**Indoor training quadcopter with guarded propellers**

**Who needs it, and why**
- A city's youth technology centres teach flying and repair in halls and classrooms, at 10 to 30 °C.
- They buy 100 craft a year by open tender. Each contract covers one year, with no promise of a second.

**Flight**
- Carries a 4 g camera and hovers with it for at least 5 minutes.
- Full thrust is at least 1.7 times the flying weight, camera included.
- Runs on one lithium cell, 3.7 V nominal, with about 30 W for the motors at full throttle.
- Holds its radio link over 20 m.

**Size and mass**
- No more than 155 x 155 x 80 mm, to fit the storage trays.
- No more than 75 g with the camera.

**Beginners and crashes**
- A wall or hand that touches the craft from the side can't reach a turning blade.
- Flies on after a 1 m fall onto a hard floor.
- The camera's antenna is protected in a tumble. That protection takes 5 N at its top without a lasting bend.
- Motors, propellers and antenna protection can be changed without soldering. Bought spares are ordinary trade goods.
- Any data connector withstands a 4 kV contact discharge (IEC 61000-4-2).

**What it must work with**
- Camera: 19 mm wide, 5 mm deep, lens 12 mm across. Its antenna reaches 30 mm above its base and is 20 mm across. It takes 0.25 A at cell voltage through a two-pole plug of 1.0 mm pitch.
- Handsets: 2.4 GHz, V202 protocol.
- Chargers: one-cell, with BT2.0 connectors.

**Cost**
- No more than €60 for parts and materials per craft, without camera and handset. Any tooling has to be paid back within the contract year.

---

**Lift from one small cell**

Endurance on a single cell sets the scale, so I start with the hover. My budget is 56 g: 40 g of craft and 16 g of cell. The camera makes it 60 g, or perhaps 64 g if the plastic prints heavy.

Each rotor then carries 15 g, or 0.147 N. Through a 56 mm disc the air moves at √(0.147 / (2 × 1.2 × 0.00246)) = 5.0 m/s, so four rotors need 2.9 W ideally. I assume that a fifth of the electrical power arrives as lift. That makes 15 W, or 4 A, plus 0.25 A for the camera. A 550 mAh pack gives 0.44 Ah if I use 80 percent of it, and 0.44 / 4.25 h is 6.2 minutes. At 64 g it is still about 5.7.

I compare two other propeller sizes. With 40 mm ones the hover current rises by 56/40 to 5.6 A, and the flight shrinks to 4.5 minutes. The 155 mm limit would just admit 65 mm ones, since this layout is about twice the propeller plus 25 mm wide. For a blade of the same shape at the same torque, though, thrust falls with diameter, here by 14 percent. So 56 mm stays.

Brushless motors would last longer, but each needs a three-phase controller. A coreless brushed motor needs one transistor and a diode, and the €60 aim decides for it. I take the common 8520 size, 8.5 x 20 mm, at 2 A: 4 × 2 × 3.7 = 29.6 W. The propeller presses straight onto the 1 mm shaft. A thrust washer takes its 0.3 N pull, and two bronze bushes guide the shaft. I estimate that the blade takes 1.3 mN m at 33,000 rpm and lifts 31 g. Hovering needs 15/31 of that torque, 0.63 mN m, against 1.0 rated. Full throttle uses the whole 1.3 mN m peak, so it is for bursts only.

**Ducts that also hold the motors**

A moulded frame would be lighter and tougher. But even a €6,000 mould, spread over one year's 100 craft, costs €60 each, which is the whole target. I print the frame in PLA as one piece, upright, with no supports. Four separate ducts would be easier to replace, but would add joints and screws.

The rotors stand on a 68 mm square. Each lip is 69 mm across, so neighbours merge by 1 mm and stiffen each other. The walls are 0.8 mm thick with a 57 mm throat. If the blades ran in the throat they would have 0.5 mm of room, too little for a printed ring that flexes. I set them higher, in the flare, where the tips clear the wall by about 1.9 mm and still run about 1 mm below the lip. The ducts are therefore guards, and I count no thrust from them.

Three vanes hold each motor sleeve: one to the outer wall and two on to the neighbouring motors. They lean about 41 degrees along the swirl, which also lets them print unsupported.

Each motor pushes up against a ledge, so thrust and landings seat it. The fall is the harder case. A 1 m fall stopped in 4 mm is 250 g. If one foot lands first, a motor that is still in the air, 5.6 g with its propeller and cap, pulls down with 14 N. Three ribs, reamed to 8.43 mm, grip the can at first, but warm PLA creeps. Silicone adhesive in the gap does the lasting work. I expect some 30 N from it, still to be tested.

The cans hang below the frame and, with rubber caps, serve as legs. They hold the frame 18.5 mm off the floor, enough for the pack beneath.

**A bay reached from below**

A 33 x 20 mm flight board fits between the duct walls, but the flared lips block it from above. It goes in from below, between four corners with 0.3 mm of play. It rests on two foam pads, which keep the motors' shaking from the gyro. A PLA tray closes the bay on two screws, carries the pads and boxes in the pack.

A rubber band over two pegs presses the pack into the tray with about 5.5 N. In the 250 g case the 16 g pack pulls with 39 N, so the band will stretch and the pack will shift. I prefer that to a hard clamp on a pouch cell. But a flat fall gives the pack 0.16 J, and in the 7 mm beneath it even twice the band's force takes up only 0.08 J. It will strike the floor, so it needs a cushion there.

**Keeping the camera's antenna whole**

The camera sits in a printed PLA cradle, tilted up 13 degrees to see ahead when the craft flies nose-down. Foam tape holds it. Four cable ties fix the cradle to the lips.

A guard printed as part of the cradle would need no joint, but each break would cost the whole mount. I make a separate hoop of PETG, which bends where PLA snaps. It is printed flat, so its strands run from leg to leg. At 5 N fore and aft the legs see 5 × 36.6 = 183 N mm on two sections of 1.8 x 3 mm, or 34 MPa. Printed PETG takes about 45.

**Wires**

Each motor's twisted pair ends in a keyed connector beside a vane. The antenna is a 31 mm quarter-wave wire, held by an eye under the left web, well above the motor leads. Two heavier leads run from the board's rear to a BT2.0 plug for the pack. At full throttle they carry 8.3 A, and the plug bears 9. When the motors run up they may carry 15 A for 40 ms, which is all the plug's burst rating allows. The 8.3 A is at 3.7 V, and a full pack gives up to 4.2. Both currents have yet to be measured on one, and the firmware must keep them within those ratings.

**Building and mending**

The board's own leads are soldered to it on the bench, and open-source firmware is loaded by USB. With the frame upside down, board and tray go in. The antenna is threaded, then motors, feet and connectors follow. The cradle, with tape and hoop, is tied on. Propellers, pack and band follow, and the pack is plugged in last.

Once its propeller is pulled off, a worn motor is unplugged, twisted free of its silicone and replaced. The new one must cure before it flies. A bent hoop leg is leant outward and pulled.

**Against the brief**

- Size: met, 137 x 137 x 69 mm.
- Mass: met on the estimate, 60 to 64 g with the camera; to be weighed.
- Hover time and thrust: to be tested. I expect about 6 minutes, and 124 g of thrust against 64 g, or 1.9 times.
- Supply: met, 3.7 V and 29.6 W for the motors.
- Side contact with blades: met for a wall or a flat hand. A finger that curls over the lip, or comes from above or below, can still reach them. Eight grilles, at a guess of 1 g each, would make 72 g and cut the hover to 4.8 minutes, even before they block any air. So I pack a printed card with each craft, which tells its users to keep fingers and faces away until the blades stand still. Whether that is enough for beginners is for the buyer to say before release.
- 1 m fall: to be tested, once the pack has its cushion. PLA is brittle, and the thin lips worry me most.
- Antenna in a tumble: to be tested. The hoop stands above it, but an object from straight ahead or behind can still hit it. If that bends it in a tumble, the guard needs a second bow across the first.
- 5 N on the guard: to be tested. The sum above covers a push fore and aft on the hoop, but not one from the side, nor the 0.9 mm socket walls, the ties and the lips. Those have to be worked out before release.
- Repair without soldering, with trade spares: met for propellers and hoop, missed for motors. Only a spare that already carries this plug goes in without soldering; a bare trade motor has to have one soldered on first. So the connector has to become a type that 8520 motors are sold with. Their usual 1.25 mm plugs are often rated at only 1 A, so one that bears the 2 A of full throttle has still to be found, and its room beside the vane worked out.
- Static discharge: to be tested. A suppressor array sits close behind the USB socket.
- Radio link over 20 m, and the V202 handsets: to be tested.
- Temperature: to be tested. PLA stands a hall at 30 °C, but the sleeves lie against warm motors and may creep, so the silicone has to hold. It can't if they soften, near 60 °C: should the cans get that hot in flight, the frame needs a plastic that stands more heat.
- Camera and chargers: met. The pocket is 19.2 x 5.4 mm with a 12.6 mm lens notch, and the plugs match.
- Cost: not costed; parts and materials must be priced against the €60 before release. Printing without moulds and brushed motors serve it.

Two trade-offs remain. Once the craft is built, an ordinary USB plug fits only with the tray unscrewed and lowered; with the tray in place, it takes a flat right-angle one. And the pack has no cut-off, since that would drop the craft, so a lamp warns of low voltage. A beginner can miss the lamp, and a pouch cell run flat can catch fire on its next charge. So the firmware must bring the craft down gently in time, and a transistor must then disconnect board and camera from the pack. For now this need is missed. The craft has no height sensor, so flights have to show at what voltage the landing must start and what throttle lets it sink gently. The transistor needs a circuit that stays off until a pack is plugged in again, and room on the board.

I have yet to put three changes, the motor connector, the pack's cushion and the low-voltage landing with its switch-off, into the model that follows. All three hold up its release.

design.py (build123d, millimetres) builds the pieces and their assembly, and ends with product, the parts list, where each made piece names the folder of its shop programs. Its other words: bodies: what moves as one, the first standing still; joins: how the copies of a body hold; joints: a tree, each at 0 in the pose drawn; flexible: thin and springy; cables: drawn only; order: each copy with the way it comes from, and how far; show: about six seconds of the product at work; in_place: wound, tied or threaded where it sits; yearly: how many are made in a year; spec: the ratings, loads, sizes and flows of such a product; drives: what moves each axis; tools: tool points with their payload; balances: it walks, flies, swims or balances.

FILE: design.py
"""Mini Whoop: a printed, ducted micro quadcopter with four 8.5 mm brushed motors. The nose points to -Y."""
import math

from build123d import *


# Rotors: place on the square, turning direction from above (1 anticlockwise), angle of the blades
PITCH = 68
HALF = PITCH / 2
CW, CCW = -1, 1
ROTORS = {"front left": (1, -1, CW, -38), "front right": (-1, -1, CCW, 44), "rear right": (-1, 1, CW, 116), "rear left": (1, 1, CCW, 58)}

# Frame
DUCT_H = 10
THROAT_R = 28.5
WALL = 0.8
LIP_R = 34.5
LIP_LAND = 1.1
LIP_EDGE = 0.3
FLARE_ANGLE = 57
FLARE_R = 5
WEB_T = 0.9
WEB_NOTCH_R = 2.5
SLEEVE_D = 11
SLEEVE_H, SLEEVE_EDGE_R = 4.5, 0.5
SLEEVE_BORE = 9  # silicone adhesive fills the gap: 70 mm2 hold a warm motor with some 30 N, and let go when it is twisted
RIB_BORE, RIB_W, RIB_H = 8.43, 2, 3  # three reamed ribs centre the 8.5 mm can of an 8520 motor, and grip it while the silicone cures
SLEEVE_SEAT, SLEEVE_MOUTH, SLEEVE_LEDGE = 4, 7.9, 0.2  # thrust and landings push the motor up against the ledge
LEAD_IN = 0.3
VANE_H = 2.5
VANE_T = 1.5
VANE_LEAN = 2.2
VANE_W = 3
BAY_PLAY = 0.3  # round the board, which floats on its foam until a plug or a crash pushes it against the bay's corners
CORNER_X, CORNER_Y, CORNER_WALL, CORNER_LEDGE = 6.5, 12.5, 1.6, 1.5
BAR_X, BAR_W, BAR_H = 18.5, 1.6, 2.5
SCREW_X, BOSS_D, BOSS_H, BOSS_PILOT = 16.5, 5, 4.6, 1.6
PEG_L, PEG_W = 2.2, 6
PEG_HEAD_L, PEG_HEAD_W = 1.2, 9
GUSSET_ANGLE, GUSSET_FOOT, GUSSET_T = 61, 2.5, 0.9
EYE_X, EYE_Z, EYE_T, EYE_SILL, EYE_SLOT = 27, 8.3, 0.8, 10.4, 1.6

# Tray, under the frame
TRAY_T, TRAY_WALL, TRAY_DEPTH, TRAY_PLAY = 1, 1.2, 6, 0.4
TRAY_SILL, SIDE_NOTCH, REAR_NOTCH, TRAY_WINDOW = 1.5, 14, 7.5, (14, 19, 2)
LUG_T, LUG_HOLE = 2, 2.2
SCREW_D, SCREW_L, SCREW_TIP_D, SCREW_TIP_L = 2, 6, 0.4, 1.6  # pan-head screw for plastics
SCREW_HEAD_D, SCREW_HEAD_H, SCREW_HEAD_R, SCREW_CROSS = 3.8, 1.66, 0.8, (2, 0.45, 1)

# Camera cradle and guard hoop
EAR_X, EAR_Y = 15, 7
SLOT_Y = 7.3
ARM_W = 4.2
PLATE_T = 1.6
PLATE_FRONT, PLATE_REAR = -4, 4.5
SLOT_L, SLOT_W = 2.1, 1.2  # for 1.6 mm cable ties
TILT = 13
CRADLE_Y, CRADLE_Z = -2.2, 3.3  # front edge of the cradle's floor
CRADLE_W, CRADLE_D, CRADLE_H = 21, 7.4, 3
CRADLE_WALL = 0.9
LENS_NOTCH = 12.6
BACK_TOP, BACK_FROM, BACK_TO = 6.4, -4.2, 9.6
BACK_T = 1.1
TAPE_L, TAPE_W, TAPE_T = 17, 4.6, 0.5
TAPE_SUNK, TAPE_PLAY = 0.3, 0.2
SOCKET_AT, SOCKET_W, SOCKET_DEPTH, SOCKET_WALL, SOCKET_PLAY = 6.7, 4.1, 4, 0.9, 0.1
BARB, BARB_H = 0.5, 1.7
BARB_RELIEF, BARB_ROOM = 0.9, 0.2  # taper behind each barb, and room over it in its window
HOOP_W = 1.8
HOOP_T, HOOP_ROOT_T = 2, 3  # the legs deepen rearward, down to their sockets
HOOP_R = 15.2
HOOP_RISE = 20.5  # from the sockets to the centre of the bow
HOOP_LEG_X = 11.7
HOOP_NECK_R = 10

# Cable ties
TIE_W, TIE_T = 1.6, 0.7
TIE_SPAN, TIE_DROP = 2.8, 1.4
TIE_HEAD = (2.8, 2, 2.6)

# Motor 8520
MOTOR_D, MOTOR_L = 8.5, 20
CAN_WALL, CAN_TOP, CAN_EDGE_R = 0.35, 0.5, 0.2
VENT_D, VENT_R = 1, 2.7
SHAFT_D, SHAFT_OUT = 1, 5
TUBE_D, TUBE_FROM, TUBE_OUT = 2.6, 5.2, 0.4
BUSH_D, BUSH_L, BUSH_PLAY = 2, 1.5, 0.04
MAGNET_D, MAGNET_FROM, MAGNET_L = 6.2, 5.8, 13
COIL_D, COIL_T, COIL_FROM, COIL_L = 7.5, 0.5, 3.8, 15
ROTOR_HUB_T, COMMUTATOR_D, COMMUTATOR_L = 1, 1.8, 2.2
WASHER_D, WASHER_T = 2.4, 0.3
CAP_H, CAP_FLOOR, CAP_ROOM_D = 3.3, 1.2, 6.4
BRUSH_L, BRUSH_T, BRUSH_H, BRUSH_Z = 3.6, 0.15, 0.8, 2.1
TAIL_Y, TAIL_W, TAIL_OUT = 2, 0.5, 0.7

# Motor foot
FOOT_H, FOOT_WALL = 9, 0.4
FOOT_BORE = 8.3  # stretches over the can
FOOT_BELOW, FOOT_FLOOR, FOOT_EDGE_R, FOOT_ROOM_D = 2.5, 0.6, 0.8, 5.4
FOOT_WINDOW, FOOT_WINDOW_H = 4.8, 1.3  # stretches over the motor's plug

# Propeller: rows of radius, width seen from above, rise of the leading edge over the trailing edge, thickness
PROP_D = 56
HUB_D, HUB_H, HUB_GAP = 3.6, 5.5, 1.1
HUB_EDGE_R, DIMPLE_D, DIMPLE_DEPTH = 0.7, 1.2, 0.3
HUB_BORE = 0.98  # press fit on the 1 mm shaft
BLADE_Z = 3.4
# The rises give a pitch of 18, which takes the motor's 1.3 mN m at 33,000 rpm and lifts about 31 g
BLADE = [(1, 2, 1.7, 0.8), (5, 5, 2.2, 0.7), (10, 6.9, 2, 0.6), (15, 7.4, 1.4, 0.55), (20, 7, 1, 0.5), (25, 5.9, 0.7, 0.45), (PROP_D / 2, 4.8, 0.5, 0.4)]
BLADE_CAMBER, BLADE_EDGE, TIP_CORNER_R = 0.04, 0.2, 1.5

# Flight board and its pads
BOARD_W, BOARD_L, BOARD_T, BOARD_CORNER_R = 20, 33, 0.8, 2.5
MOTOR_PAD_X, MOTOR_PAD_Y, MOTOR_PAD_PITCH = 8.7, 3, 2
BATTERY_PAD_X, BATTERY_PAD_Y = 6.8, 12
ANTENNA_PAD = (8.7, -6.6)
LEAD_HOLE, BATTERY_HOLE = 0.6, 1.1
PORT_X, PORT_Y = 4.5, -9.6
PORT_W, PORT_H, PORT_BACK, PORT_FRONT, PORT_WALL = 4, 2.9, -1.7, 2.5, 0.6  # JST SH, two poles
USB_Y, USB_BACK, USB_FRONT = 14.5, -2.5, 2.7
USB_W, USB_H, USB_BEVEL, USB_SHELL = 7.4, 2.4, 0.9, 0.25  # USB micro-B
USB_TONGUE = (5, 3.5, 0.6)
FOAM_L, FOAM_W, FOAM_T, FOAM_Y, PAD_CORNER_R = 11, 4, 3, 13, 0.5

# Battery, plug and band
CELL_W, CELL_L, CELL_T, CELL_EDGE_R = 25, 38, 9, 2  # pouch cell 902535, and 3 more for its seal and tabs
CELL_Y = -2  # balances the plug and its leads
JACK_W, JACK_T, JACK_L, JACK_NECK, JACK_KEY = 5, 2.6, 4, 2, 0.6  # BT2.0, two poles
PLUG_L, PLUG_WALL, PLUG_PLAY = 7, 0.5, 0.1
PIN_D, PIN_PITCH, PIN_IN = 1, 2, 3.5
BAND_D = 1.6  # a 2 mm cord, stretched by half: it presses the pack into the tray with 5.5 N

# Leads
MOTOR_LEAD_D, BATTERY_LEAD_D, ANTENNA_D = 0.6, 1.4, 0.7
LEAD_BEND_R, BATTERY_BEND_R = 1.9, 4.2
LINK_X, LINK_Y, LINK_DROP = 31.5, 13, 3.5  # each motor's connector hangs in its leads, beside the side vane
LINK_W, LINK_T, LINK_PLUG_L, LINK_SOCKET_L = 3.6, 2.4, 2, 6
LINK_WALL, LINK_NOSE_L, LINK_KEY, LINK_GRIP, LINK_PITCH = 0.4, 3, 0.4, 0.02, 1.27
PIGTAIL_RUN = [(LINK_X, 3, -LINK_DROP), (26.5, 3, -3), (23, 6.5, -2), (18, 6.8, -1.5), (14.2, 6, 1), (12, MOTOR_PAD_Y, 1)]  # from the frame's underside
BATTERY_RUN = [(5.3, 15.5), (5.3, 19), (4.6, 29), (3.5, 39)]
BATTERY_DROP, BATTERY_LOOP = 1.6, 10.2
ANTENNA_RUN = [(0, 0, 3.2), (3.8, 7, 3.2), (8.4, 10.6, 3.1), (13.8, 6.6, 4.4), (22.4, 6.6, 4.4)]

# Worked out from the sizes above
MOTOR_Z = FOOT_BELOW
FRAME_Z = MOTOR_Z + MOTOR_L - SLEEVE_SEAT
LIP_Z = FRAME_Z + DUCT_H
PROP_Z = MOTOR_Z + MOTOR_L + HUB_GAP
BOARD_Z = FRAME_Z + FOAM_T
BOARD_TOP = BOARD_Z + BOARD_T
CELL_Z = FRAME_Z - TRAY_T - CELL_T / 2
JACK_Y = CELL_Y + CELL_L / 2 + JACK_NECK
LINK_Z = FRAME_Z - LINK_DROP
TAPE_Y = (CRADLE_WALL + CRADLE_D - BACK_T) / 2
CAN_BORE = MOTOR_D - 2 * CAN_WALL
CRADLE_FLOOR = Plane(origin=(0, CRADLE_Y, CRADLE_Z)).rotated((-TILT, 0, 0))
UP = (Align.CENTER, Align.CENTER, Align.MIN)


def make_frame():
    """Four flared ducts, their stator vanes and motor sleeves, and the bay for the board."""
    slope = math.tan(math.radians(FLARE_ANGLE))
    outer_r, land_r, mid_r = THROAT_R + WALL, LIP_R - LIP_LAND, THROAT_R + WALL / 2
    inner_knee = (THROAT_R, DUCT_H - (land_r - THROAT_R) / slope)
    outer_knee = (outer_r, DUCT_H - LIP_EDGE - (LIP_R - outer_r) / slope)
    with BuildPart() as duct:
        with BuildSketch(Plane.XZ) as wall:
            Polygon((THROAT_R, 0), (outer_r, 0), outer_knee, (LIP_R, DUCT_H - LIP_EDGE), (LIP_R, DUCT_H), (land_r, DUCT_H), inner_knee, align=None)
            fillet(wall.vertices().sort_by_distance(inner_knee)[0], FLARE_R)
            fillet(wall.vertices().sort_by_distance(outer_knee)[0], FLARE_R - WALL)
        revolve(axis=Axis.Z)

    with BuildPart() as sleeve:
        Cylinder(SLEEVE_D / 2, SLEEVE_H, align=UP)
        fillet(sleeve.edges().sort_by(Axis.Z)[-1], SLEEVE_EDGE_R)

    # The board comes straight up between four corners, which square it, and whose ledges stop it
    with BuildPart() as corners:
        with BuildSketch():
            Rectangle(2 * SCREW_X, BOARD_L + 2 * (BAY_PLAY + CORNER_WALL))
            Rectangle(2 * CORNER_X, PITCH, mode=Mode.SUBTRACT)
            Rectangle(PITCH, 2 * CORNER_Y, mode=Mode.SUBTRACT)
            with GridLocations(PITCH, PITCH, 2, 2):
                Circle(mid_r, mode=Mode.SUBTRACT)
        extrude(amount=FOAM_T + BOARD_T + CORNER_LEDGE)
        bay = [(0, BAY_PLAY + 2 * LEAD_IN), (2 * LEAD_IN, BAY_PLAY), (FOAM_T + BOARD_T, BAY_PLAY), (FOAM_T + BOARD_T + CORNER_LEDGE, BAY_PLAY - CORNER_LEDGE)]
        for z, grow in bay:
            with BuildSketch(Plane.XY.offset(z)):
                RectangleRounded(BOARD_W + 2 * grow, BOARD_L + 2 * grow, BOARD_CORNER_R + grow)
        loft(ruled=True, mode=Mode.SUBTRACT)

    with BuildPart() as frame:
        for sx, sy, _, _ in ROTORS.values():
            add(duct.part.moved(Location((sx * HALF, sy * HALF), math.degrees(math.atan2(sy, sx)))))

        # Webs where two lips meet
        notch_at = math.sqrt((LIP_R + WEB_NOTCH_R) ** 2 - HALF**2)
        with BuildSketch(Plane.XY.offset(DUCT_H)):
            with PolarLocations(HALF, 4):
                Polygon((notch_at, 0), (0, HALF), (-notch_at, 0), (0, -HALF), align=None)
                with GridLocations(2 * notch_at, 0, 2, 1):
                    Circle(WEB_NOTCH_R, mode=Mode.SUBTRACT)
            with GridLocations(PITCH, PITCH, 2, 2):
                Circle(land_r + 0.1, mode=Mode.SUBTRACT)
        extrude(amount=-WEB_T)

        # Vanes lie along the swirl of the downwash: one to the outer wall, two on to the neighbouring motors
        for sx, sy, spin, _ in ROTORS.values():
            for way, length in (((sx, sy, 0), mid_r), ((-sx, 0, 0), HALF), ((0, -sy, 0), HALF)):
                section = Plane(origin=(sx * HALF, sy * HALF, 0), x_dir=(-way[1], way[0], 0), z_dir=way)
                foot = spin * VANE_LEAN / 2
                with BuildSketch(section):
                    Polygon((foot - VANE_T / 2, 0), (foot + VANE_T / 2, 0), (-foot + VANE_T / 2, VANE_H), (-foot - VANE_T / 2, VANE_H), align=None)
                    Rectangle(VANE_W, 2 * VANE_H, mode=Mode.INTERSECT)
                extrude(amount=length)

        # Motor sleeves: a chamfer centres the can under the ledge, and the wall springs between three ribs
        ledge_r = SLEEVE_MOUTH / 2 + SLEEVE_LEDGE
        bevel = SLEEVE_BORE / 2 - ledge_r
        with GridLocations(PITCH, PITCH, 2, 2):
            add(sleeve.part)
            Cylinder(SLEEVE_MOUTH / 2, SLEEVE_H, align=UP, mode=Mode.SUBTRACT)
            Cylinder(SLEEVE_BORE / 2, SLEEVE_SEAT - bevel, align=UP, mode=Mode.SUBTRACT)
            with Locations((0, 0, SLEEVE_SEAT - bevel)):
                Cone(SLEEVE_BORE / 2, ledge_r, bevel, align=UP, mode=Mode.SUBTRACT)
        for sx, sy, _, _ in ROTORS.values():
            with BuildSketch():
                with Locations((sx * HALF, sy * HALF)):
                    with PolarLocations(SLEEVE_BORE / 2, 3, start_angle=math.degrees(math.atan2(-sy, -sx))):
                        Rectangle(WALL + LEAD_IN, RIB_W)
                    Circle(RIB_BORE / 2, mode=Mode.SUBTRACT)
            extrude(amount=RIB_H)
        with GridLocations(PITCH, PITCH, 2, 2):
            Cone(SLEEVE_BORE / 2 + LEAD_IN / 3, SLEEVE_BORE / 2 - LEAD_IN, LEAD_IN * 4 / 3, align=UP, mode=Mode.SUBTRACT)

        add(corners.part)

        # Side bars with headed pegs for the battery band
        with BuildSketch():
            with PolarLocations(BAR_X, 2):
                Rectangle(BAR_W, 2 * CORNER_Y)
                with Locations(((BAR_W + PEG_L) / 2, 0)):
                    Rectangle(PEG_L, PEG_W)
                with Locations((BAR_W / 2 + PEG_L + PEG_HEAD_L / 2, 0)):
                    RectangleRounded(PEG_HEAD_L, PEG_HEAD_W, PEG_HEAD_L / 3)
            with GridLocations(PITCH, PITCH, 2, 2):
                Circle(mid_r, mode=Mode.SUBTRACT)
        extrude(amount=BAR_H)

        # Bosses for the tray's screws
        with GridLocations(2 * SCREW_X, 0, 2, 1):
            Cylinder(BOSS_D / 2, BOSS_H, align=UP)
            Cylinder(BOSS_PILOT / 2, BOSS_H, align=UP, mode=Mode.SUBTRACT)
            Cone(BOSS_PILOT / 2 + LEAD_IN, BOSS_PILOT / 2, LEAD_IN, align=UP, mode=Mode.SUBTRACT)

        # A gusset under the lip beside each tie takes a blow on the hoop down to the duct's wall
        across, along = math.cos(math.radians(GUSSET_ANGLE)), math.sin(math.radians(GUSSET_ANGLE))
        for sx, sy, _, _ in ROTORS.values():
            with BuildSketch(Plane(origin=(sx * HALF, sy * HALF, 0), x_dir=(-sx * across, -sy * along, 0), z_dir=(-sy * along, sx * across, 0))):
                Polygon((mid_r, GUSSET_FOOT), (LIP_R - LIP_LAND / 2, DUCT_H - LIP_EDGE), (outer_r, (inner_knee[1] + outer_knee[1]) / 2), align=None)
            extrude(amount=GUSSET_T / 2, both=True)

        # An eye under the left web keeps the antenna 10 mm above the motors' leads
        with BuildSketch(Plane.YZ.offset(EYE_X)):
            sill = EYE_Z - EYE_SLOT / 2 - EYE_T
            Polygon((-EYE_SILL / 2, sill), (EYE_SILL / 2, sill), (EYE_SLOT, DUCT_H - WEB_T / 2), (-EYE_SLOT, DUCT_H - WEB_T / 2), align=None)
            with Locations((0, EYE_Z)):
                Rectangle(EYE_SLOT, EYE_SLOT, mode=Mode.SUBTRACT)
        extrude(amount=EYE_T / 2, both=True)

        # Slots for the cradle's ties
        with BuildSketch(Plane.XY.offset(DUCT_H)):
            with GridLocations(2 * EAR_X, 2 * SLOT_Y, 2, 2):
                Rectangle(SLOT_L, SLOT_W)
        extrude(amount=-DUCT_H / 2, mode=Mode.SUBTRACT)
    return frame.part


def make_tray():
    """The board is taped to its flat top, and the pack lies in the box below. The origin is under the frame's centre."""
    room_w, room_l = CELL_W + 2 * TRAY_PLAY, CELL_L + 2 * TRAY_PLAY
    rim = Plane.XY.offset(-TRAY_T - TRAY_DEPTH)
    with BuildPart() as tray:
        with BuildSketch(rim):
            with Locations((0, CELL_Y)):
                RectangleRounded(room_w + 2 * TRAY_WALL, room_l + 2 * TRAY_WALL, TRAY_WALL + TRAY_PLAY)
        extrude(amount=TRAY_T + TRAY_DEPTH)

        # Lugs for the two screws
        with BuildSketch():
            SlotCenterToCenter(2 * SCREW_X, BOSS_D)
            with GridLocations(2 * SCREW_X, 0, 2, 1):
                Circle(LUG_HOLE / 2, mode=Mode.SUBTRACT)
        extrude(amount=-LUG_T)

        # Room for the pack, with a lead-in
        with BuildSketch(rim):
            with Locations((0, CELL_Y)):
                RectangleRounded(room_w, room_l, TRAY_PLAY)
        extrude(amount=TRAY_DEPTH, mode=Mode.SUBTRACT)
        chamfer(tray.faces().sort_by(Axis.Z)[0].inner_wires()[0].edges(), LEAD_IN)

        # Notches at the sides for the band and two fingers, and at the rear for the pack's socket
        with BuildSketch(rim):
            Rectangle(2 * SCREW_X, SIDE_NOTCH)
            Rectangle(REAR_NOTCH, room_l, align=(Align.CENTER, Align.MIN))
        extrude(amount=TRAY_DEPTH - TRAY_SILL, mode=Mode.SUBTRACT)

        # A window between the foam pads saves weight
        with BuildSketch():
            RectangleRounded(*TRAY_WINDOW)
        extrude(amount=-TRAY_T, mode=Mode.SUBTRACT)
    return tray.part


def make_screw():
    with BuildPart() as screw:
        with BuildSketch(Plane.XZ) as half:
            Polygon((0, -SCREW_L), (SCREW_TIP_D / 2, -SCREW_L), (SCREW_D / 2, SCREW_TIP_L - SCREW_L), (SCREW_D / 2, 0), (SCREW_HEAD_D / 2, 0), (SCREW_HEAD_D / 2, SCREW_HEAD_H), (0, SCREW_HEAD_H), align=None)
            fillet(half.vertices().sort_by_distance((SCREW_HEAD_D / 2, SCREW_HEAD_H))[0], SCREW_HEAD_R)
        revolve(axis=Axis.Z)
        with Locations((0, 0, SCREW_HEAD_H)), PolarLocations(0, 2, angular_range=180):
            Box(*SCREW_CROSS, align=(Align.CENTER, Align.CENTER, Align.MAX), mode=Mode.SUBTRACT)
    return screw.part


def make_cradle():
    """A flat cross that lies on the lips, with a tilted pocket for an all-in-one camera 19 mm wide."""
    hole_w, hole_d = HOOP_W + 2 * SOCKET_PLAY, HOOP_ROOT_T + 2 * SOCKET_PLAY
    hole_x = HOOP_LEG_X - SOCKET_PLAY
    socket_x = HOOP_LEG_X + HOOP_W / 2 + SOCKET_WALL - SOCKET_W / 2
    with BuildPart() as cradle:
        with BuildSketch(CRADLE_FLOOR.offset(CRADLE_H)):
            Rectangle(CRADLE_W, CRADLE_D, align=(Align.CENTER, Align.MIN))
            with Locations((-socket_x, SOCKET_AT), (socket_x, SOCKET_AT)):
                Rectangle(SOCKET_W, hole_d + 2 * SOCKET_WALL)
        extrude(amount=-2 * (CRADLE_H + CRADLE_Z))
        split(bisect_by=Plane.XY, keep=Keep.TOP)

        # Cross with four ears
        with BuildSketch():
            for side in (-1, 1):
                SlotCenterPoint((0, 0), (EAR_X, side * EAR_Y), ARM_W)
            with Locations((0, (PLATE_FRONT + PLATE_REAR) / 2)):
                Rectangle(CRADLE_W - 2 * CRADLE_WALL, PLATE_REAR - PLATE_FRONT)
            with GridLocations(2 * EAR_X, 2 * SLOT_Y, 2, 2):
                Rectangle(SLOT_L, SLOT_W, mode=Mode.SUBTRACT)
        extrude(amount=PLATE_T)

        # Pocket, open behind, and the notch for the lens
        with BuildSketch(CRADLE_FLOOR):
            with Locations((0, CRADLE_WALL)):
                Rectangle(CRADLE_W - 2 * CRADLE_WALL, CRADLE_D, align=(Align.CENTER, Align.MIN))
            Rectangle(LENS_NOTCH, 2 * CRADLE_WALL)
        extrude(amount=CRADLE_H, mode=Mode.SUBTRACT)

        # A shallow bed for the camera's tape
        with BuildSketch(CRADLE_FLOOR):
            with Locations((0, TAPE_Y)):
                RectangleRounded(TAPE_L + 2 * TAPE_PLAY, TAPE_W + 2 * TAPE_PLAY, PAD_CORNER_R + TAPE_PLAY)
        extrude(amount=-TAPE_SUNK, mode=Mode.SUBTRACT)

        # Back rest, which leaves a gap for the camera's lead. Its rear face is upright, for a thick root
        root = CRADLE_FLOOR.from_local_coords((0, CRADLE_D - BACK_T, 0))
        top_y = root.Y + (BACK_TOP - root.Z) * math.tan(math.radians(TILT))
        with BuildSketch(Plane.YZ.offset(BACK_FROM)):
            Polygon((root.Y, 0), (top_y + BACK_T, 0), (top_y + BACK_T, BACK_TOP), (top_y, BACK_TOP), (root.Y, root.Z), align=None)
        extrude(amount=BACK_TO - BACK_FROM)

        # Sockets for the hoop's legs, too close for a barb to slip aside, and a window for each barb
        with BuildSketch(CRADLE_FLOOR.offset(CRADLE_H)):
            with Locations((-hole_x, SOCKET_AT), (hole_x, SOCKET_AT)):
                Rectangle(hole_w, hole_d)
        extrude(amount=-SOCKET_DEPTH, mode=Mode.SUBTRACT)
        with BuildSketch(CRADLE_FLOOR.offset(CRADLE_H - SOCKET_DEPTH)):
            with Locations((0, SOCKET_AT)), GridLocations(2 * hole_x + hole_w + SOCKET_WALL, 0, 2, 1):
                Rectangle(SOCKET_WALL, hole_d)
        extrude(amount=BARB_H + BARB_ROOM, mode=Mode.SUBTRACT)
    return cradle.part


def make_hoop():
    """The bow that guards the camera's antenna. It lies on its flat front, its legs' ends on the X axis.

    
    Its legs snap into their sockets one after the other. A leg comes out when it is leant outward and pulled."""
    bow_y = SOCKET_DEPTH + HOOP_RISE
    top_y, leg_x = bow_y + HOOP_R + HOOP_W, HOOP_LEG_X + HOOP_W / 2
    with BuildPart() as hoop:
        with BuildSketch() as outline:
            for side, mode in ((1, Mode.ADD), (-1, Mode.SUBTRACT)):
                with BuildSketch(mode=Mode.PRIVATE) as keyhole:
                    with Locations((0, bow_y)):
                        Circle(HOOP_R + side * HOOP_W / 2)
                    Rectangle(2 * HOOP_LEG_X + side * HOOP_W, bow_y, align=(Align.CENTER, Align.MIN))
                    fillet(keyhole.vertices().filter_by_position(Axis.Y, 1, bow_y - 1), HOOP_NECK_R - side * HOOP_W / 2)
                add(keyhole.sketch, mode=mode)
            chamfer(outline.vertices().group_by(Axis.Y)[0], LEAD_IN)
            for side in (-1, 1):
                barb = [(side * leg_x, LEAD_IN), (side * (leg_x + BARB), BARB_H - LEAD_IN), (side * (leg_x + BARB), BARB_H), (side * leg_x, BARB_H)]
                Polygon(*barb[::side], align=None)
                # The leg's end tapers behind its barb, so that it can rock inward and pass a tight socket
                relief = [(side * (leg_x - HOOP_W), 0), (side * (leg_x - HOOP_W + BARB_RELIEF), 0), (side * (leg_x - HOOP_W), SOCKET_DEPTH)]
                Polygon(*relief[::side], align=None, mode=Mode.SUBTRACT)
        extrude(amount=HOOP_ROOT_T)
        # Side view: tapered toward the top, with a lead-in at the legs' ends
        with BuildSketch(Plane.YZ) as flank:
            Polygon((0, 0), (top_y, 0), (top_y, HOOP_T), (SOCKET_DEPTH, HOOP_ROOT_T), (0, HOOP_ROOT_T), align=None)
            chamfer(flank.vertices().group_by(Axis.X)[0], LEAD_IN)
        extrude(amount=2 * HOOP_R, both=True, mode=Mode.INTERSECT)
    return hoop.part


def make_board():
    with BuildPart() as board:
        with BuildSketch():
            RectangleRounded(BOARD_W, BOARD_L, BOARD_CORNER_R)
        extrude(amount=BOARD_T)
        with Locations((0, 0, BOARD_T)):
            with GridLocations(2 * MOTOR_PAD_X, 2 * MOTOR_PAD_Y, 2, 2), GridLocations(0, MOTOR_PAD_PITCH, 1, 2):
                Hole(LEAD_HOLE / 2)
            with Locations(ANTENNA_PAD):
                Hole(LEAD_HOLE / 2)
            with Locations((-BATTERY_PAD_X, BATTERY_PAD_Y), (BATTERY_PAD_X, BATTERY_PAD_Y)):
                Hole(BATTERY_HOLE / 2)
    return board.part


def make_port():
    """A side-entry socket, its mouth toward +X."""
    with BuildPart() as port:
        with BuildSketch(Plane.YZ.offset(PORT_BACK)):
            Rectangle(PORT_W, PORT_H, align=(Align.CENTER, Align.MIN))
        extrude(amount=PORT_FRONT - PORT_BACK)
        with BuildSketch(Plane.YZ.offset(PORT_BACK + 2 * PORT_WALL)):
            with Locations((0, PORT_H / 2)):
                Rectangle(PORT_W - 2 * PORT_WALL, PORT_H - 2 * PORT_WALL)
        extrude(amount=PORT_FRONT - PORT_BACK, mode=Mode.SUBTRACT)
    return port.part


def make_usb_socket():
    """Shell and tongue, the mouth toward +Y."""
    with BuildPart() as usb:
        with BuildSketch(Plane.XZ.offset(-USB_BACK)) as shell:
            Rectangle(USB_W, USB_H, align=(Align.CENTER, Align.MIN))
            chamfer(shell.vertices().group_by(Axis.Y)[0], USB_BEVEL)
            fillet(shell.vertices().group_by(Axis.Y)[-1], 2 * USB_SHELL)
        extrude(amount=USB_BACK - USB_FRONT)
        offset(amount=-USB_SHELL, openings=usb.faces().sort_by(Axis.Y)[-1])
        with Locations((0, USB_BACK, USB_H / 2)):
            Box(*USB_TONGUE, align=(Align.CENTER, Align.MIN, Align.MIN))
    return usb.part


def make_foam_pad():
    """Double-sided foam tape: it holds the board and keeps the motors' shaking from the gyro."""
    with BuildPart() as pad:
        with BuildSketch():
            RectangleRounded(FOAM_L, FOAM_W, PAD_CORNER_R)
        extrude(amount=FOAM_T)
    return pad.part


def make_camera_tape():
    """Double-sided acrylic foam tape. Its red liner stays on until a camera is pressed into the pocket; it then holds with some 20 N."""
    with BuildPart() as tape:
        with BuildSketch():
            RectangleRounded(TAPE_L, TAPE_W, PAD_CORNER_R)
        extrude(amount=TAPE_T)
    return tape.part


def make_propeller(spin):
    with BuildPart() as blade:
        for r, width, rise, thick in BLADE:
            lead, trail = Vector(spin * width / 2, rise / 2), Vector(-spin * width / 2, -rise / 2)
            edge, crown = Vector(0, BLADE_EDGE / 2), Vector(0, BLADE_CAMBER * width)
            with BuildSketch(Plane.YZ.offset(r)):
                with BuildLine():
                    ThreePointArc(lead + edge, crown + (0, thick / 2), trail + edge)
                    Line(trail + edge, trail - edge)
                    ThreePointArc(trail - edge, crown - (0, thick / 2), lead - edge)
                    Line(lead - edge, lead + edge)
                make_face()
        loft()
        # Blunt tip with rounded corners
        tip_r, tip_w = BLADE[-1][:2]
        with BuildSketch():
            with Locations((tip_r, 0)):
                Rectangle(2 * TIP_CORNER_R, 2 * tip_w)
            with Locations((tip_r - TIP_CORNER_R - 0.1, 0)):
                RectangleRounded(2 * TIP_CORNER_R + 0.1, tip_w + 0.8, TIP_CORNER_R, mode=Mode.SUBTRACT)
        extrude(amount=HUB_H, both=True, mode=Mode.SUBTRACT)
    with BuildPart() as propeller:
        Cylinder(HUB_D / 2, HUB_H, align=UP)
        fillet(propeller.edges().sort_by(Axis.Z)[-1], HUB_EDGE_R)
        with Locations((0, 0, HUB_H)):
            Hole(DIMPLE_D / 2, DIMPLE_DEPTH)
        with Locations((0, 0, BLADE_Z)):
            with PolarLocations(0, 2):
                add(blade.part)
        Cylinder(HUB_BORE / 2, SHAFT_OUT - HUB_GAP, align=UP, mode=Mode.SUBTRACT)
        Cone(HUB_BORE / 2 + LEAD_IN, HUB_BORE / 2, LEAD_IN, align=UP, mode=Mode.SUBTRACT)
    return propeller.part


def ring(outer_d, bore_d, z, length):
    with BuildPart() as part:
        with BuildSketch(Plane.XY.offset(z)):
            Circle(outer_d / 2)
            Circle(bore_d / 2, mode=Mode.SUBTRACT)
        extrude(amount=length)
    return part.part


def make_motor_can():
    with BuildPart() as can:
        Cylinder(MOTOR_D / 2, MOTOR_L, align=UP)
        fillet(can.edges().sort_by(Axis.Z)[-1], CAN_EDGE_R)
        Cylinder(CAN_BORE / 2, MOTOR_L - CAN_TOP, align=UP, mode=Mode.SUBTRACT)
        with Locations((0, 0, MOTOR_L)):
            Hole(TUBE_D / 2, CAN_TOP)
            with PolarLocations(VENT_R, 2, start_angle=90):
                Hole(VENT_D / 2, CAN_TOP)
    return can.part


def make_bearing_tube():
    return ring(TUBE_D, BUSH_D, TUBE_FROM, MOTOR_L + TUBE_OUT - TUBE_FROM)


def make_bush():
    return ring(BUSH_D, SHAFT_D + BUSH_PLAY, 0, BUSH_L)


def make_magnet():
    return ring(MAGNET_D, TUBE_D, MAGNET_FROM, MAGNET_L)


def make_coil():
    return ring(COIL_D, COIL_D - 2 * COIL_T, COIL_FROM, COIL_L)


def make_thrust_washer():
    return ring(WASHER_D, SHAFT_D, COIL_FROM + ROTOR_HUB_T, WASHER_T)


def make_shaft():
    with BuildPart() as shaft:
        with Locations((0, 0, CAP_FLOOR)):
            Cylinder(SHAFT_D / 2, MOTOR_L + SHAFT_OUT - CAP_FLOOR, align=UP)
        chamfer(shaft.edges().filter_by(GeomType.CIRCLE), SHAFT_D / 10)
    return shaft.part


def make_commutator():
    """The segments, under the hub that carries the coil."""
    with BuildPart() as commutator:
        add(ring(COIL_D - 2 * COIL_T, SHAFT_D, COIL_FROM, ROTOR_HUB_T))
        add(ring(COMMUTATOR_D, SHAFT_D, COIL_FROM - COMMUTATOR_L, COMMUTATOR_L))
    return commutator.part


def make_brush():
    """A leaf that lies against the commutator; its tail goes down through the end cap to the lead."""
    with BuildPart() as brush:
        with BuildSketch(Plane.YZ.offset(COMMUTATOR_D / 2)):
            with Locations((TAIL_Y - TAIL_W / 2, -TAIL_OUT)):
                Rectangle(TAIL_W, BRUSH_Z + TAIL_OUT, align=Align.MIN)
            with Locations((TAIL_Y + TAIL_W / 2, BRUSH_Z)):
                Rectangle(BRUSH_L, BRUSH_H, align=(Align.MAX, Align.MIN))
        extrude(amount=BRUSH_T)
    return brush.part


def make_end_cap():
    with BuildPart() as cap:
        Cylinder(CAN_BORE / 2, CAP_H, align=UP)
        with Locations((0, 0, CAP_H)):
            Hole(CAP_ROOM_D / 2, CAP_H - CAP_FLOOR)
        with PolarLocations(0, 2):
            add(make_brush(), mode=Mode.SUBTRACT)
    return cap.part


def make_foot():
    """A rubber cap on the can's lower end. The leads leave by a window toward +X.

    A landing goes up its thick rim into the can; the solder tails hang 1.2 mm above its floor.
    """
    with BuildPart() as foot:
        Cylinder(MOTOR_D / 2 + FOOT_WALL, FOOT_H, align=UP)
        fillet(foot.edges().sort_by(Axis.Z)[0], FOOT_EDGE_R)
        with Locations((0, 0, FOOT_H)):
            CounterBoreHole(FOOT_ROOM_D / 2, FOOT_BORE / 2, FOOT_H - FOOT_BELOW, FOOT_H - FOOT_FLOOR)
        with Locations((0, 0, FOOT_BELOW)):
            Box(MOTOR_D, FOOT_WINDOW, FOOT_WINDOW_H, align=(Align.MIN, Align.CENTER, Align.MAX), mode=Mode.SUBTRACT)
    return foot.part


def make_tie():
    """A closed cable tie. The origin is the middle of its slot, on the lip; the head lies toward -Y."""
    with BuildPart() as tie:
        with BuildSketch(Plane.YZ):
            with Locations((-(TIE_T + TIE_SPAN) / 2, (PLATE_T - TIE_DROP) / 2)):
                RectangleRounded(TIE_SPAN + 2 * TIE_T, PLATE_T + TIE_DROP + 2 * TIE_T, TIE_T)
                Rectangle(TIE_SPAN, PLATE_T + TIE_DROP, mode=Mode.SUBTRACT)
        extrude(amount=TIE_W / 2, both=True)
        with BuildPart() as head:
            with Locations((0, -TIE_SPAN - TIE_T, -TIE_DROP - TIE_T)):
                Box(*TIE_HEAD, align=(Align.CENTER, Align.MAX, Align.MIN))
            fillet(head.edges(), TIE_T / 2)
    return tie.part


def jack_section(grow=0):
    """BT2.0 outline: two cut corners key it."""
    with BuildSketch() as section:
        Rectangle(JACK_W + 2 * grow, JACK_T + 2 * grow)
        chamfer(section.vertices().group_by(Axis.Y)[-1], JACK_KEY + grow / 2)
    return section.sketch


def make_cell():
    """The pack as sold: the pouch cell, and the socket with its two contacts on the rear end."""
    with BuildPart() as cell:
        Box(CELL_W, CELL_L, CELL_T)
        fillet(cell.edges().filter_by(Axis.Y), CELL_EDGE_R)
        fillet(cell.faces().filter_by(Plane.XZ).edges(), CELL_EDGE_R / 2)
        with BuildSketch(Plane.XZ.offset(-CELL_L / 2)):
            add(jack_section())
            with GridLocations(PIN_PITCH, 0, 2, 1):
                Circle(PIN_D / 2, mode=Mode.SUBTRACT)
        extrude(amount=-JACK_NECK - JACK_L)
        chamfer(cell.faces().sort_by(Axis.Y)[-1].outer_wire().edges(), LEAD_IN)
    return cell.part


def make_plug():
    """A shroud over two pins, its mouth toward -Y."""
    with BuildPart() as plug:
        with BuildSketch(Plane.XZ):
            add(jack_section(PLUG_PLAY + PLUG_WALL))
        extrude(amount=-PLUG_L)
        with BuildSketch(Plane.XZ):
            add(jack_section(PLUG_PLAY))
        extrude(amount=-JACK_L, mode=Mode.SUBTRACT)
        with BuildSketch(Plane.XZ):
            with GridLocations(PIN_PITCH, 0, 2, 1):
                Circle(PIN_D / 2)
        extrude(amount=-PLUG_L, mode=Mode.SUBTRACT)
    return plug.part


def make_plug_pin():
    """A sprung banana pin, as squeezed in its contact. The origin is at the shroud's mouth."""
    with BuildPart() as pin:
        with BuildSketch(Plane.XZ.offset(PIN_IN - JACK_L)):
            Circle(PIN_D / 2)
        extrude(amount=JACK_L - PIN_IN - PLUG_L)
        fillet(pin.faces().sort_by(Axis.Y)[0].edges(), LEAD_IN)
    return pin.part


def link_nose(grow=0):
    """Outline of a motor plug's nose: two cut corners key it."""
    with BuildSketch() as section:
        Rectangle(LINK_W - 2 * (LINK_WALL - grow), LINK_T - 2 * (LINK_WALL - grow))
        chamfer(section.vertices().group_by(Axis.Y)[-1], LINK_KEY)
    return section.sketch


def link_poles():
    with BuildSketch(Plane.XZ) as poles:
        with GridLocations(LINK_PITCH, 0, 2, 1):
            Circle(MOTOR_LEAD_D / 2)
    return poles.sketch


def make_motor_socket():
    """On the board's leads. The origin is at its mouth, which faces +Y."""
    with BuildPart() as socket:
        with BuildSketch(Plane.XZ):
            RectangleRounded(LINK_W, LINK_T, LINK_WALL)
        extrude(amount=LINK_SOCKET_L)
        with BuildSketch(Plane.XZ):
            add(link_nose())
        extrude(amount=LINK_NOSE_L, mode=Mode.SUBTRACT)
        extrude(link_poles(), amount=LINK_SOCKET_L, mode=Mode.SUBTRACT)
    return socket.part


def make_motor_plug():
    """On the motor's leads. The origin is at its shoulder, and its nose points to -Y."""
    with BuildPart() as plug:
        with BuildSketch(Plane.XZ):
            RectangleRounded(LINK_W, LINK_T, LINK_WALL)
        extrude(amount=-LINK_PLUG_L)
        with BuildSketch(Plane.XZ):
            add(link_nose(LINK_GRIP / 2))
        extrude(amount=LINK_NOSE_L)
        chamfer(plug.faces().sort_by(Axis.Y)[0].edges(), LINK_WALL / 2)
        extrude(link_poles(), amount=LINK_NOSE_L, both=True, mode=Mode.SUBTRACT)
    return plug.part


def make_antenna():
    """A quarter wave of wire, which rises to the eye under the left web. The origin is its pad, on top of the board."""
    with BuildPart() as antenna:
        with BuildLine() as wire:
            FilletPolyline((0, 0, 0), *ANTENNA_RUN, radius=3 * ANTENNA_D)
        with BuildSketch():
            Circle(ANTENNA_D / 2)
        sweep(path=wire.line)
        Cylinder(LEAD_HOLE / 2 - 0.05, BOARD_T, align=(Align.CENTER, Align.CENTER, Align.MAX))
    return antenna.part


def make_band():
    """A rubber band as stretched: over both pegs and twice under the pack. The origin is under the frame's centre."""
    r = BAND_D / 2 - 0.05
    x, y, low = BAR_X + BAR_W / 2 + r, PEG_W / 2 + r, -TRAY_T - CELL_T - r
    quarter = [(CELL_W / 2 - CELL_EDGE_R / 2, y, low), (x, y, -r / 2), (x, y, BAR_H + r)]
    half = quarter + [(a, -b, c) for a, b, c in reversed(quarter)]
    with BuildPart() as band:
        with BuildLine() as run:
            FilletPolyline((0, y, low), *half, (0, -y, low), radius=BAND_D * 0.7)
        with BuildSketch(Plane.YZ):
            with Locations((y, low)):
                Circle(BAND_D / 2)
        sweep(path=run.line)
        mirror(about=Plane.YZ)
    return band.part


def cable(d, finish, points):
    """A lead along a smooth run of points."""
    ways = [(points[min(k + 1, len(points) - 1)] - points[max(k - 1, 0)]).normalized() for k in range(len(points))]
    return {"d": d, "finish": finish, "through": [["frame", [round(v, 3) for v in p], [round(v, 3) for v in way]] for p, way in zip(points, ways)]}


def run(corners, radius, step=1.0):
    """Points at even steps along straight runs that are joined by bends."""
    wire = FilletPolyline(*corners, radius=radius).wire()
    count = round(wire.length / step)
    points = [wire.position_at(k / count) for k in range(count + 1)]
    return points if (points[0] - Vector(corners[0])).length < step else points[::-1]


def ease(value, start, end):
    share = min(max((value - start) / (end - start), 0), 1)
    return share * share * (3 - 2 * share)


def pair(corners, radius, apart, end_across, twists):
    """Two leads twisted round one run. They begin apart[0] apart along X, and end apart[1] apart along end_across."""
    middle = run(corners, radius, 0.6)
    last, sides, side = len(middle) - 1, [], Vector(1, 0, 0)
    for k in range(last + 1):
        way = (middle[min(k + 1, last)] - middle[max(k - 1, 0)]).normalized()
        side = (side - way * side.dot(way)).normalized()
        sides.append((side, way.cross(side)))
    twist = twists * 2 * math.pi + math.atan2(sides[-1][1].dot(end_across), sides[-1][0].dot(end_across))
    leads = {-1: [], 1: []}
    for k, (point, (u, v)) in enumerate(zip(middle, sides)):
        share = k / last
        gap = MOTOR_LEAD_D + (apart[0] - MOTOR_LEAD_D) * (1 - ease(share, 0, 0.3)) + (apart[1] - MOTOR_LEAD_D) * ease(share, 0.75, 1)
        turn = twist * ease(share, 0.2, 0.85)
        for pole, points in leads.items():
            points.append(point + (u * math.cos(turn) + v * math.sin(turn)) * (pole * gap / 2))
    return leads.values()


def motor_leads(sx, sy, spin):
    """The motor's pair climbs from its foot to its plug. The board's pair goes on from the socket, under duct and side bar, over the tray and up into its pads."""
    tail_z, plug_y, socket_y = MOTOR_Z - TAIL_OUT / 2, LINK_Y + LINK_PLUG_L, LINK_Y - LINK_SOCKET_L
    climb = [(HALF, HALF, tail_z), (HALF, HALF - MOTOR_D, tail_z), (LINK_X, plug_y + 2 * LEAD_BEND_R, LINK_Z), (LINK_X, plug_y, LINK_Z)]
    from_motor = list(pair(climb, 2 * LEAD_BEND_R, (2 * TAIL_Y, LINK_PITCH), Vector(1, 0, 0), 1))
    for pole, points in zip((-1, 1), from_motor):  # the two tails lie either side of the commutator
        points[0] -= Vector(0, pole * sx * sy * (COMMUTATOR_D + BRUSH_T) / 2, 0)
        points[1:3] = []
    inward = [(LINK_X, socket_y, LINK_Z), *[(x, y, FRAME_Z + z) for x, y, z in PIGTAIL_RUN]]
    inward += [(MOTOR_PAD_X, MOTOR_PAD_Y, inward[-1][2]), (MOTOR_PAD_X, MOTOR_PAD_Y, BOARD_Z)]
    to_board = list(pair(inward, LEAD_BEND_R, (LINK_PITCH, MOTOR_PAD_PITCH), Vector(0, 1, 0), 1))
    colours = ("red", "#2f6fd0") if spin == CW else ("white", "black")
    # Each pole is drawn as one lead, straight through the connector's contacts
    return [cable(MOTOR_LEAD_D, f"{colour} plastic", [Vector(sx * p.X, sy * p.Y, p.Z) for p in first + rest]) for first, rest, colour in zip(from_motor, to_board, colours)]


def battery_lead(side, colour):
    """From its pad past the USB socket, down between the rear ducts, under the rear vane and in a slack loop back to its pin."""
    top, under, low = BOARD_TOP + BATTERY_LEAD_D / 2, FRAME_Z - BATTERY_DROP, FRAME_Z - BATTERY_LOOP
    pin_x, plug_y, turn_y = PIN_PITCH / 2, JACK_Y + PLUG_L, BATTERY_RUN[-1][1]
    # The bared end, which goes down through the pad's hole, is left off, and so is the bead of silicone that takes a tug
    corners = [(BATTERY_PAD_X, BATTERY_PAD_Y, top), *[(x, y, z) for (x, y), z in zip(BATTERY_RUN, (top, top, under, under))]]
    corners += [(pin_x, turn_y, low), (pin_x, turn_y - 1.6 * BATTERY_BEND_R, low), (pin_x, plug_y + 0.6 * BATTERY_BEND_R, CELL_Z), (pin_x, plug_y, CELL_Z)]
    return cable(BATTERY_LEAD_D, f"{colour} plastic", run([(side * x, y, z) for x, y, z in corners], BATTERY_BEND_R))

if __name__ == "__main__":
    motors = [Location((sx * HALF, sy * HALF, MOTOR_Z), -90 * sy) for sx, sy, _, _ in ROTORS.values()]
    hubs = [Location((sx * HALF, sy * HALF, PROP_Z), angle) for sx, sy, _, angle in ROTORS.values()]
    cw, ccw = make_propeller(CW), make_propeller(CCW)
    can, tube, bush, magnet, cap, brush = make_motor_can(), make_bearing_tube(), make_bush(), make_magnet(), make_end_cap(), make_brush()
    shaft, coil, commutator, washer = make_shaft(), make_coil(), make_commutator(), make_thrust_washer()
    foot, tie, pad, port, pin = make_foot(), make_tie(), make_foam_pad(), make_port(), make_plug_pin()
    screw, socket, plug = make_screw(), make_motor_socket(), make_motor_plug()
    links = [Location((sx * LINK_X, sy * LINK_Y, LINK_Z), 90 - 90 * sy) for sx, sy, _, _ in ROTORS.values()]
    pocket = Location((0, 0, LIP_Z)) * CRADLE_FLOOR.location
    hoop_place = pocket * Location((0, SOCKET_AT - HOOP_ROOT_T / 2, CRADLE_H - SOCKET_DEPTH), (90, 180, 0))
    assembly = Compound(children=[
        Location((0, 0, FRAME_Z)) * make_frame(),  # Frame-1
        Location((0, 0, LIP_Z)) * make_cradle(),  # Camera cradle-1
        hoop_place * make_hoop(),  # Guard hoop-1
        pocket * Location((0, TAPE_Y, -TAPE_SUNK)) * make_camera_tape(),  # Camera tape-1
        Location((0, 0, FRAME_Z)) * make_tray(),  # Tray-1
        *[Location((side * SCREW_X, 0, FRAME_Z - LUG_T), (180, 0, 0)) * screw for side in (-1, 1)],  # Tray screw
        *[Location((sx * EAR_X, sy * SLOT_Y, LIP_Z), 90 - 90 * sy) * tie for sx, sy, _, _ in ROTORS.values()],  # Cable tie
        Location((0, 0, BOARD_Z)) * make_board(),  # Flight board-1
        Location((*ANTENNA_PAD, BOARD_TOP)) * make_antenna(),  # Antenna-1
        Location((0, USB_Y, BOARD_TOP)) * make_usb_socket(),  # USB socket-1
        *[Location((side * PORT_X, PORT_Y, BOARD_TOP), 90 - 90 * side) * port for side in (1, -1)],  # Board socket
        *[Location((0, side * FOAM_Y, FRAME_Z)) * pad for side in (-1, 1)],  # Foam pad
        *[place * can for place in motors],  # Motor can
        *[place * tube for place in motors],  # Motor bearing tube
        *[place * Location((0, 0, z)) * bush for place in motors for z in (TUBE_FROM, MOTOR_L + TUBE_OUT - BUSH_L)],  # Motor bush
        *[place * magnet for place in motors],  # Motor magnet
        *[place * cap for place in motors],  # Motor end cap
        *[place * Location((0, 0, 0), turn) * brush for place in motors for turn in (0, 180)],  # Motor brush
        *[place * shaft for place in motors],  # Motor shaft
        *[place * coil for place in motors],  # Motor coil
        *[place * commutator for place in motors],  # Motor commutator
        *[place * washer for place in motors],  # Motor thrust washer
        *[place * Location((0, 0, -FOOT_BELOW)) * foot for place in motors],  # Motor foot
        *[place * plug for place in links],  # Motor plug
        *[place * socket for place in links],  # Motor socket
        hubs[0] * cw,  # Front propeller CW-1
        hubs[1] * ccw,  # Front propeller CCW-1
        hubs[2] * cw,  # Rear propeller CW-1
        hubs[3] * ccw,  # Rear propeller CCW-1
        Location((0, CELL_Y, CELL_Z)) * make_cell(),  # Battery-1
        Location((0, JACK_Y, CELL_Z)) * make_plug(),  # Battery plug-1
        *[Location((side * PIN_PITCH / 2, JACK_Y, CELL_Z)) * pin for side in (-1, 1)],  # Plug pin
        Location((0, 0, FRAME_Z)) * make_band(),  # Battery band-1
    ])

RED = "#d8321c plastic"
MOTOR = "coreless brushed DC motor 8520, 3.7 V 2 A, 1 mm shaft"  # two are sold as clockwise and two as anticlockwise
CELL = "LiPo flight pack 902535, 1S 3.7 V 550 mAh, 25C steady and 50C burst, with BT2.0 socket"
PLUG = "BT2.0 plug, two poles, 9 A steady and 15 A burst, on 22 AWG silicone leads"
LINK = "two poles at 1.27 mm, keyed, 3 A, on 28 AWG leads"
PROPELLERS = ["Front propeller CW-1", "Front propeller CCW-1", "Rear propeller CW-1", "Rear propeller CCW-1"]
BOARD_SOCKETS = ["USB socket-1", "Board socket-1", "Board socket-2"]
EACH = range(1, 5)
SHOW_TURNS = [(1, 1, 1, 1), (4, 4, 4, 4), (8, 6, 8, 6), (10, 8, 12, 10)]


def fixed_parts(k):
    return [f"Motor {part}-{k}" for part in ("can", "bearing tube", "magnet", "end cap")] + [f"Motor {part}-{n}" for part in ("bush", "brush") for n in (2 * k - 1, 2 * k)]


def turning_parts(k):
    return [f"Motor {part}-{k}" for part in ("shaft", "coil", "commutator", "thrust washer")]


product = {
    "name": "Mini Whoop ducted micro quadcopter",
    "yearly": 100,
    "pieces": {
        "Frame": {"folder": "frame", "material": "PLA", "finish": RED},
        "Camera cradle": {"folder": "camera_cradle", "material": "PLA", "finish": RED},
        "Guard hoop": {"folder": "guard_hoop", "material": "PETG", "finish": RED},
        "Camera tape": {"folder": "camera_tape", "material": "foam", "finish": RED},
        "Tray": {"folder": "tray", "material": "PLA", "finish": "black plastic"},
        "Tray screw": {"bought": f"TAPPING {SCREW_D}x{SCREW_L}", "finish": "blackened steel"},
        "Flight board": {"folder": "flight_board", "material": "FR4", "finish": "#12407a plastic"},
        "Foam pad": {"folder": "foam_pad", "material": "foam", "finish": "black foam"},
        "USB socket": {"bought": "USB micro-B receptacle, Amphenol 10118193", "material": "stainless steel 304", "finish": "nickel", "grams": 0.2},
        "Board socket": {"bought": "JST SH socket SM02B-SRSS-TB, 1 A", "material": "PA6", "finish": "#f4efdf plastic", "grams": 0.05},
        "Antenna": {"bought": "hook-up wire 30 AWG, 31 mm, as 2.4 GHz antenna", "material": "copper", "finish": "#e8dc3c plastic", "grams": 0.03, "flexible": True},
        "Cable tie": {"bought": "cable tie 1.6 x 60, trimmed", "material": "PA6", "finish": "black plastic", "grams": 0.04},
        "Motor can": {"bought": MOTOR, "material": "steel DC01", "finish": "nickel", "grams": 1.5},
        "Motor bearing tube": {"bought": MOTOR, "material": "brass C360", "finish": "nickel", "grams": 0.28},
        "Motor bush": {"bought": MOTOR, "material": "sintered bronze", "finish": "bronze", "grams": 0.02},
        "Motor magnet": {"bought": MOTOR, "material": "neodymium", "finish": "nickel", "grams": 2.3},
        "Motor end cap": {"bought": MOTOR, "material": "PBT-GF30", "finish": "black plastic", "grams": 0.12},
        "Motor brush": {"bought": MOTOR, "material": "phosphor bronze", "finish": "gold", "grams": 0.005},
        "Motor shaft": {"bought": MOTOR, "material": "stainless steel 420", "finish": "steel", "grams": 0.15},
        "Motor coil": {"bought": MOTOR, "material": "copper", "finish": "copper", "grams": 0.7},
        "Motor commutator": {"bought": MOTOR, "material": "PBT-GF30", "finish": "brass", "grams": 0.06},
        "Motor thrust washer": {"bought": MOTOR, "material": "PTFE", "finish": "white plastic", "grams": 0.003},
        "Motor foot": {"bought": "rubber foot cap for 8.5 mm motors", "material": "rubber", "finish": "black rubber", "grams": 0.22},
        "Motor plug": {"bought": f"wire-to-wire micro plug, {LINK}", "material": "PA6", "finish": "black plastic", "grams": 0.06},
        "Motor socket": {"bought": f"wire-to-wire micro socket, {LINK}", "material": "PA6", "finish": "black plastic", "grams": 0.09},
        "Front propeller CW": {"bought": "propeller 56 mm, two blades, clockwise, 1 mm bore, orange", "material": "PP", "finish": "#f58a2c plastic", "grams": 0.25},
        "Front propeller CCW": {"bought": "propeller 56 mm, two blades, anticlockwise, 1 mm bore, orange", "material": "PP", "finish": "#f58a2c plastic", "grams": 0.25},
        "Rear propeller CW": {"bought": "propeller 56 mm, two blades, clockwise, 1 mm bore, black", "material": "PP", "finish": "black plastic", "grams": 0.25},
        "Rear propeller CCW": {"bought": "propeller 56 mm, two blades, anticlockwise, 1 mm bore, black", "material": "PP", "finish": "black plastic", "grams": 0.25},
        "Battery": {"bought": CELL, "finish": "black plastic", "grams": 16},
        "Battery plug": {"bought": PLUG, "material": "PA6", "finish": "white plastic", "grams": 0.7},
        "Plug pin": {"bought": PLUG, "material": "brass C360", "finish": "gold", "grams": 0.04},
        "Battery band": {"bought": "rubber band, 24 mm across, 2 thick", "material": "rubber", "finish": "black rubber", "grams": 0.28},
    },
    "bodies": {"frame": ["Frame-1"], **{f"{name} rotor": [*turning_parts(k), PROPELLERS[k - 1]] for k, name in zip(EACH, ROTORS)}},
    "joins": [
        ["Guard hoop-1", "Camera cradle-1", "snap"],
        ["Camera tape-1", "Camera cradle-1", "glue"],  # by the tape's own adhesive
        *[[f"Cable tie-{k}", held, "tie"] for k in EACH for held in ("Frame-1", "Camera cradle-1")],
        *[[f"Foam pad-{k}", held, "glue"] for k in (1, 2) for held in ("Tray-1", "Flight board-1")],  # by the tape's own adhesive
        *[[f"Motor can-{k}", "Frame-1", how] for k in EACH for how in ("press", "glue")],
        *[[f"Motor foot-{k}", f"Motor can-{k}", "press"] for k in EACH],
        *[[f"Motor plug-{k}", f"Motor socket-{k}", "press"] for k in EACH],  # a friction fit that pulls out by hand
        *[[PROPELLERS[k - 1], f"Motor shaft-{k}", "press"] for k in EACH],
        *[[part, "Flight board-1", "solder"] for part in ("Antenna-1", *BOARD_SOCKETS)],
        *[[f"Plug pin-{k}", "Battery-1", "press"] for k in (1, 2)],  # sprung pins that pull out by hand
        ["Battery band-1", "Frame-1", "tie"],  # stretched and hooked over the pegs, not knotted
        ["Battery band-1", "Battery-1", "tie"],
    ],
    "joints": [{"name": name, "type": "hinge", "on": "frame", "moves": f"{name} rotor", "at": [sx * HALF, sy * HALF, MOTOR_Z + MOTOR_L], "axis": [0, 0, spin]} for name, (sx, sy, spin, _) in ROTORS.items()],
    "drives": [{"joint": name, "by": [f"Motor can-{k}", f"Motor shaft-{k}"], "rated": 0.001, "peak": 0.0013, "speed": 33000 * 6, "brake": False} for k, name in zip(EACH, ROTORS)],
    "tools": [{"on": "Camera cradle-1", "at": [0, CRADLE_Y + CRADLE_D / 2, LIP_Z + CRADLE_Z + CRADLE_H], "payload_kg": 0.004}],  # the camera, which isn't fitted
    "balances": True,  # it flies; unpowered, it stands on its four feet
    # VBAT: the pack, 3.7 V (4.2 full), by the BT2.0 plug and two 22 AWG leads to J4: 4 A in a hover, 8.3 A at full throttle,
    # and up to 15 A for 40 ms while the motors run up from idle, against the pack's 27 A and the plug's 15 A of burst.
    # Like every flight pack it has no cut-off, which would drop the craft: the processor reads VBAT and blinks its lamp when it is low.
    # The pack is charged off the craft, on a one-cell charger.
    # +3V0: regulator U4, 60 mA, from VBAT by Q5 or from USB by D7, for processor U1, gyro and accelerometer U2, and receiver U3 with its antenna wire.
    # Motors M1 to M4: 2 A each from VBAT, 5 A at a start, by a twisted pair and a keyed connector; switched by Q1 to Q4 (5 A steady, 20 A in pulses),
    # each with a flyback diode and a capacitor against brush noise.
    # Sockets J2 and J3 have like pins, and give VBAT to a camera, 0.25 A, and to an outside receiver, 0.03 A, whose signal goes to pad TP6.
    # USB socket J1: 5 V, for loading and setting up the firmware by serial bridge U5, with no pack fitted; it doesn't feed the motors.
    # TVS array U6, close behind J1, takes a static discharge on either data line to ground
    # Any micro-B plug fits before the board goes in, or when the tray is unscrewed and lowered; in place, a flat right-angle ribbon plug of 8 x 4 x 10 does.
    # The firmware is Cleanflight for the STM32F103, built with the board's pin table and its nRF24 receiver (V202 protocol); it isn't among these files
    # No brakes, encoders or stop button: disarming or loss of signal turns the gates off, and the plug isolates everything.
    "cables": [*[lead for sx, sy, spin, _ in ROTORS.values() for lead in motor_leads(sx, sy, spin)], battery_lead(-1, "red"), battery_lead(1, "black")],
    "order": [
        {"put": ["Frame-1"]},
        # The sockets are reflowed together with the board's other parts
        # All leads are soldered to the board on the bench. The firmware is then loaded by USB, with the boot pads TP4 and TP5 bridged.
        {"group": "board", "steps": [{"put": ["Flight board-1"]}, {"put": BOARD_SOCKETS, "from": [0, 0, 1], "travel": 5}, {"put": ["Foam pad-1", "Foam pad-2"], "from": [0, 0, -1], "travel": 10}]},
        # With the frame upside down, the board lies on the bay's ledges, its tape clear of the tray; it is pressed home when the screws are tight.
        {"put": ["@board"], "from": [0, 0, -1], "travel": 15},
        {"put": ["Tray-1"], "from": [0, 0, -1], "travel": 15},
        {"put": ["Tray screw-1", "Tray screw-2"], "from": [0, 0, -1], "travel": 15},
        {"put": ["Antenna-1"], "in_place": "threaded"},
        *[{"put": fixed_parts(k) + turning_parts(k), "from": [0, 0, -1], "travel": 20} for k in EACH],
        {"put": [f"Motor foot-{k}" for k in EACH], "from": [0, 0, -1], "travel": 12},
        {"put": [f"Motor socket-{k}" for k in EACH], "from": [0, 0, -1], "travel": 20},
        *[{"put": [f"Motor plug-{k}"], "from": [0, sy, 0], "travel": 5} for k, (_, sy, _, _) in zip(EACH, ROTORS.values())],
        {"group": "mount", "steps": [{"put": ["Camera cradle-1"]}, {"put": ["Camera tape-1", "Guard hoop-1"], "from": list(CRADLE_FLOOR.z_dir), "travel": 10}]},
        {"put": ["@mount"], "from": [0, 0, 1], "travel": 10},
        {"put": [f"Cable tie-{k}" for k in EACH], "in_place": "threaded"},
        {"put": PROPELLERS, "from": [0, 0, 1], "travel": 10},
        {"put": ["Battery-1"], "from": [0, 0, -1], "travel": 20},
        {"put": ["Battery band-1"], "in_place": "wound"},
        {"put": ["Battery plug-1", "Plug pin-1", "Plug pin-2"], "from": [0, 1, 0], "travel": 8},
    ],
    "show": [{"light": True, "seconds": 0.3}, *[{"move": dict(zip(ROTORS, (360 * t for t in turns))), "seconds": 1.4, "steady": True} for turns in SHOW_TURNS]],
    # The mass is an estimate by addition: 40 g without camera and cell, and 16 g of cell
    "spec": {"size": [PITCH + 2 * LIP_R, PITCH + 2 * LIP_R, None], "grams": 56, "volts": 3.7, "watts": 30},
}
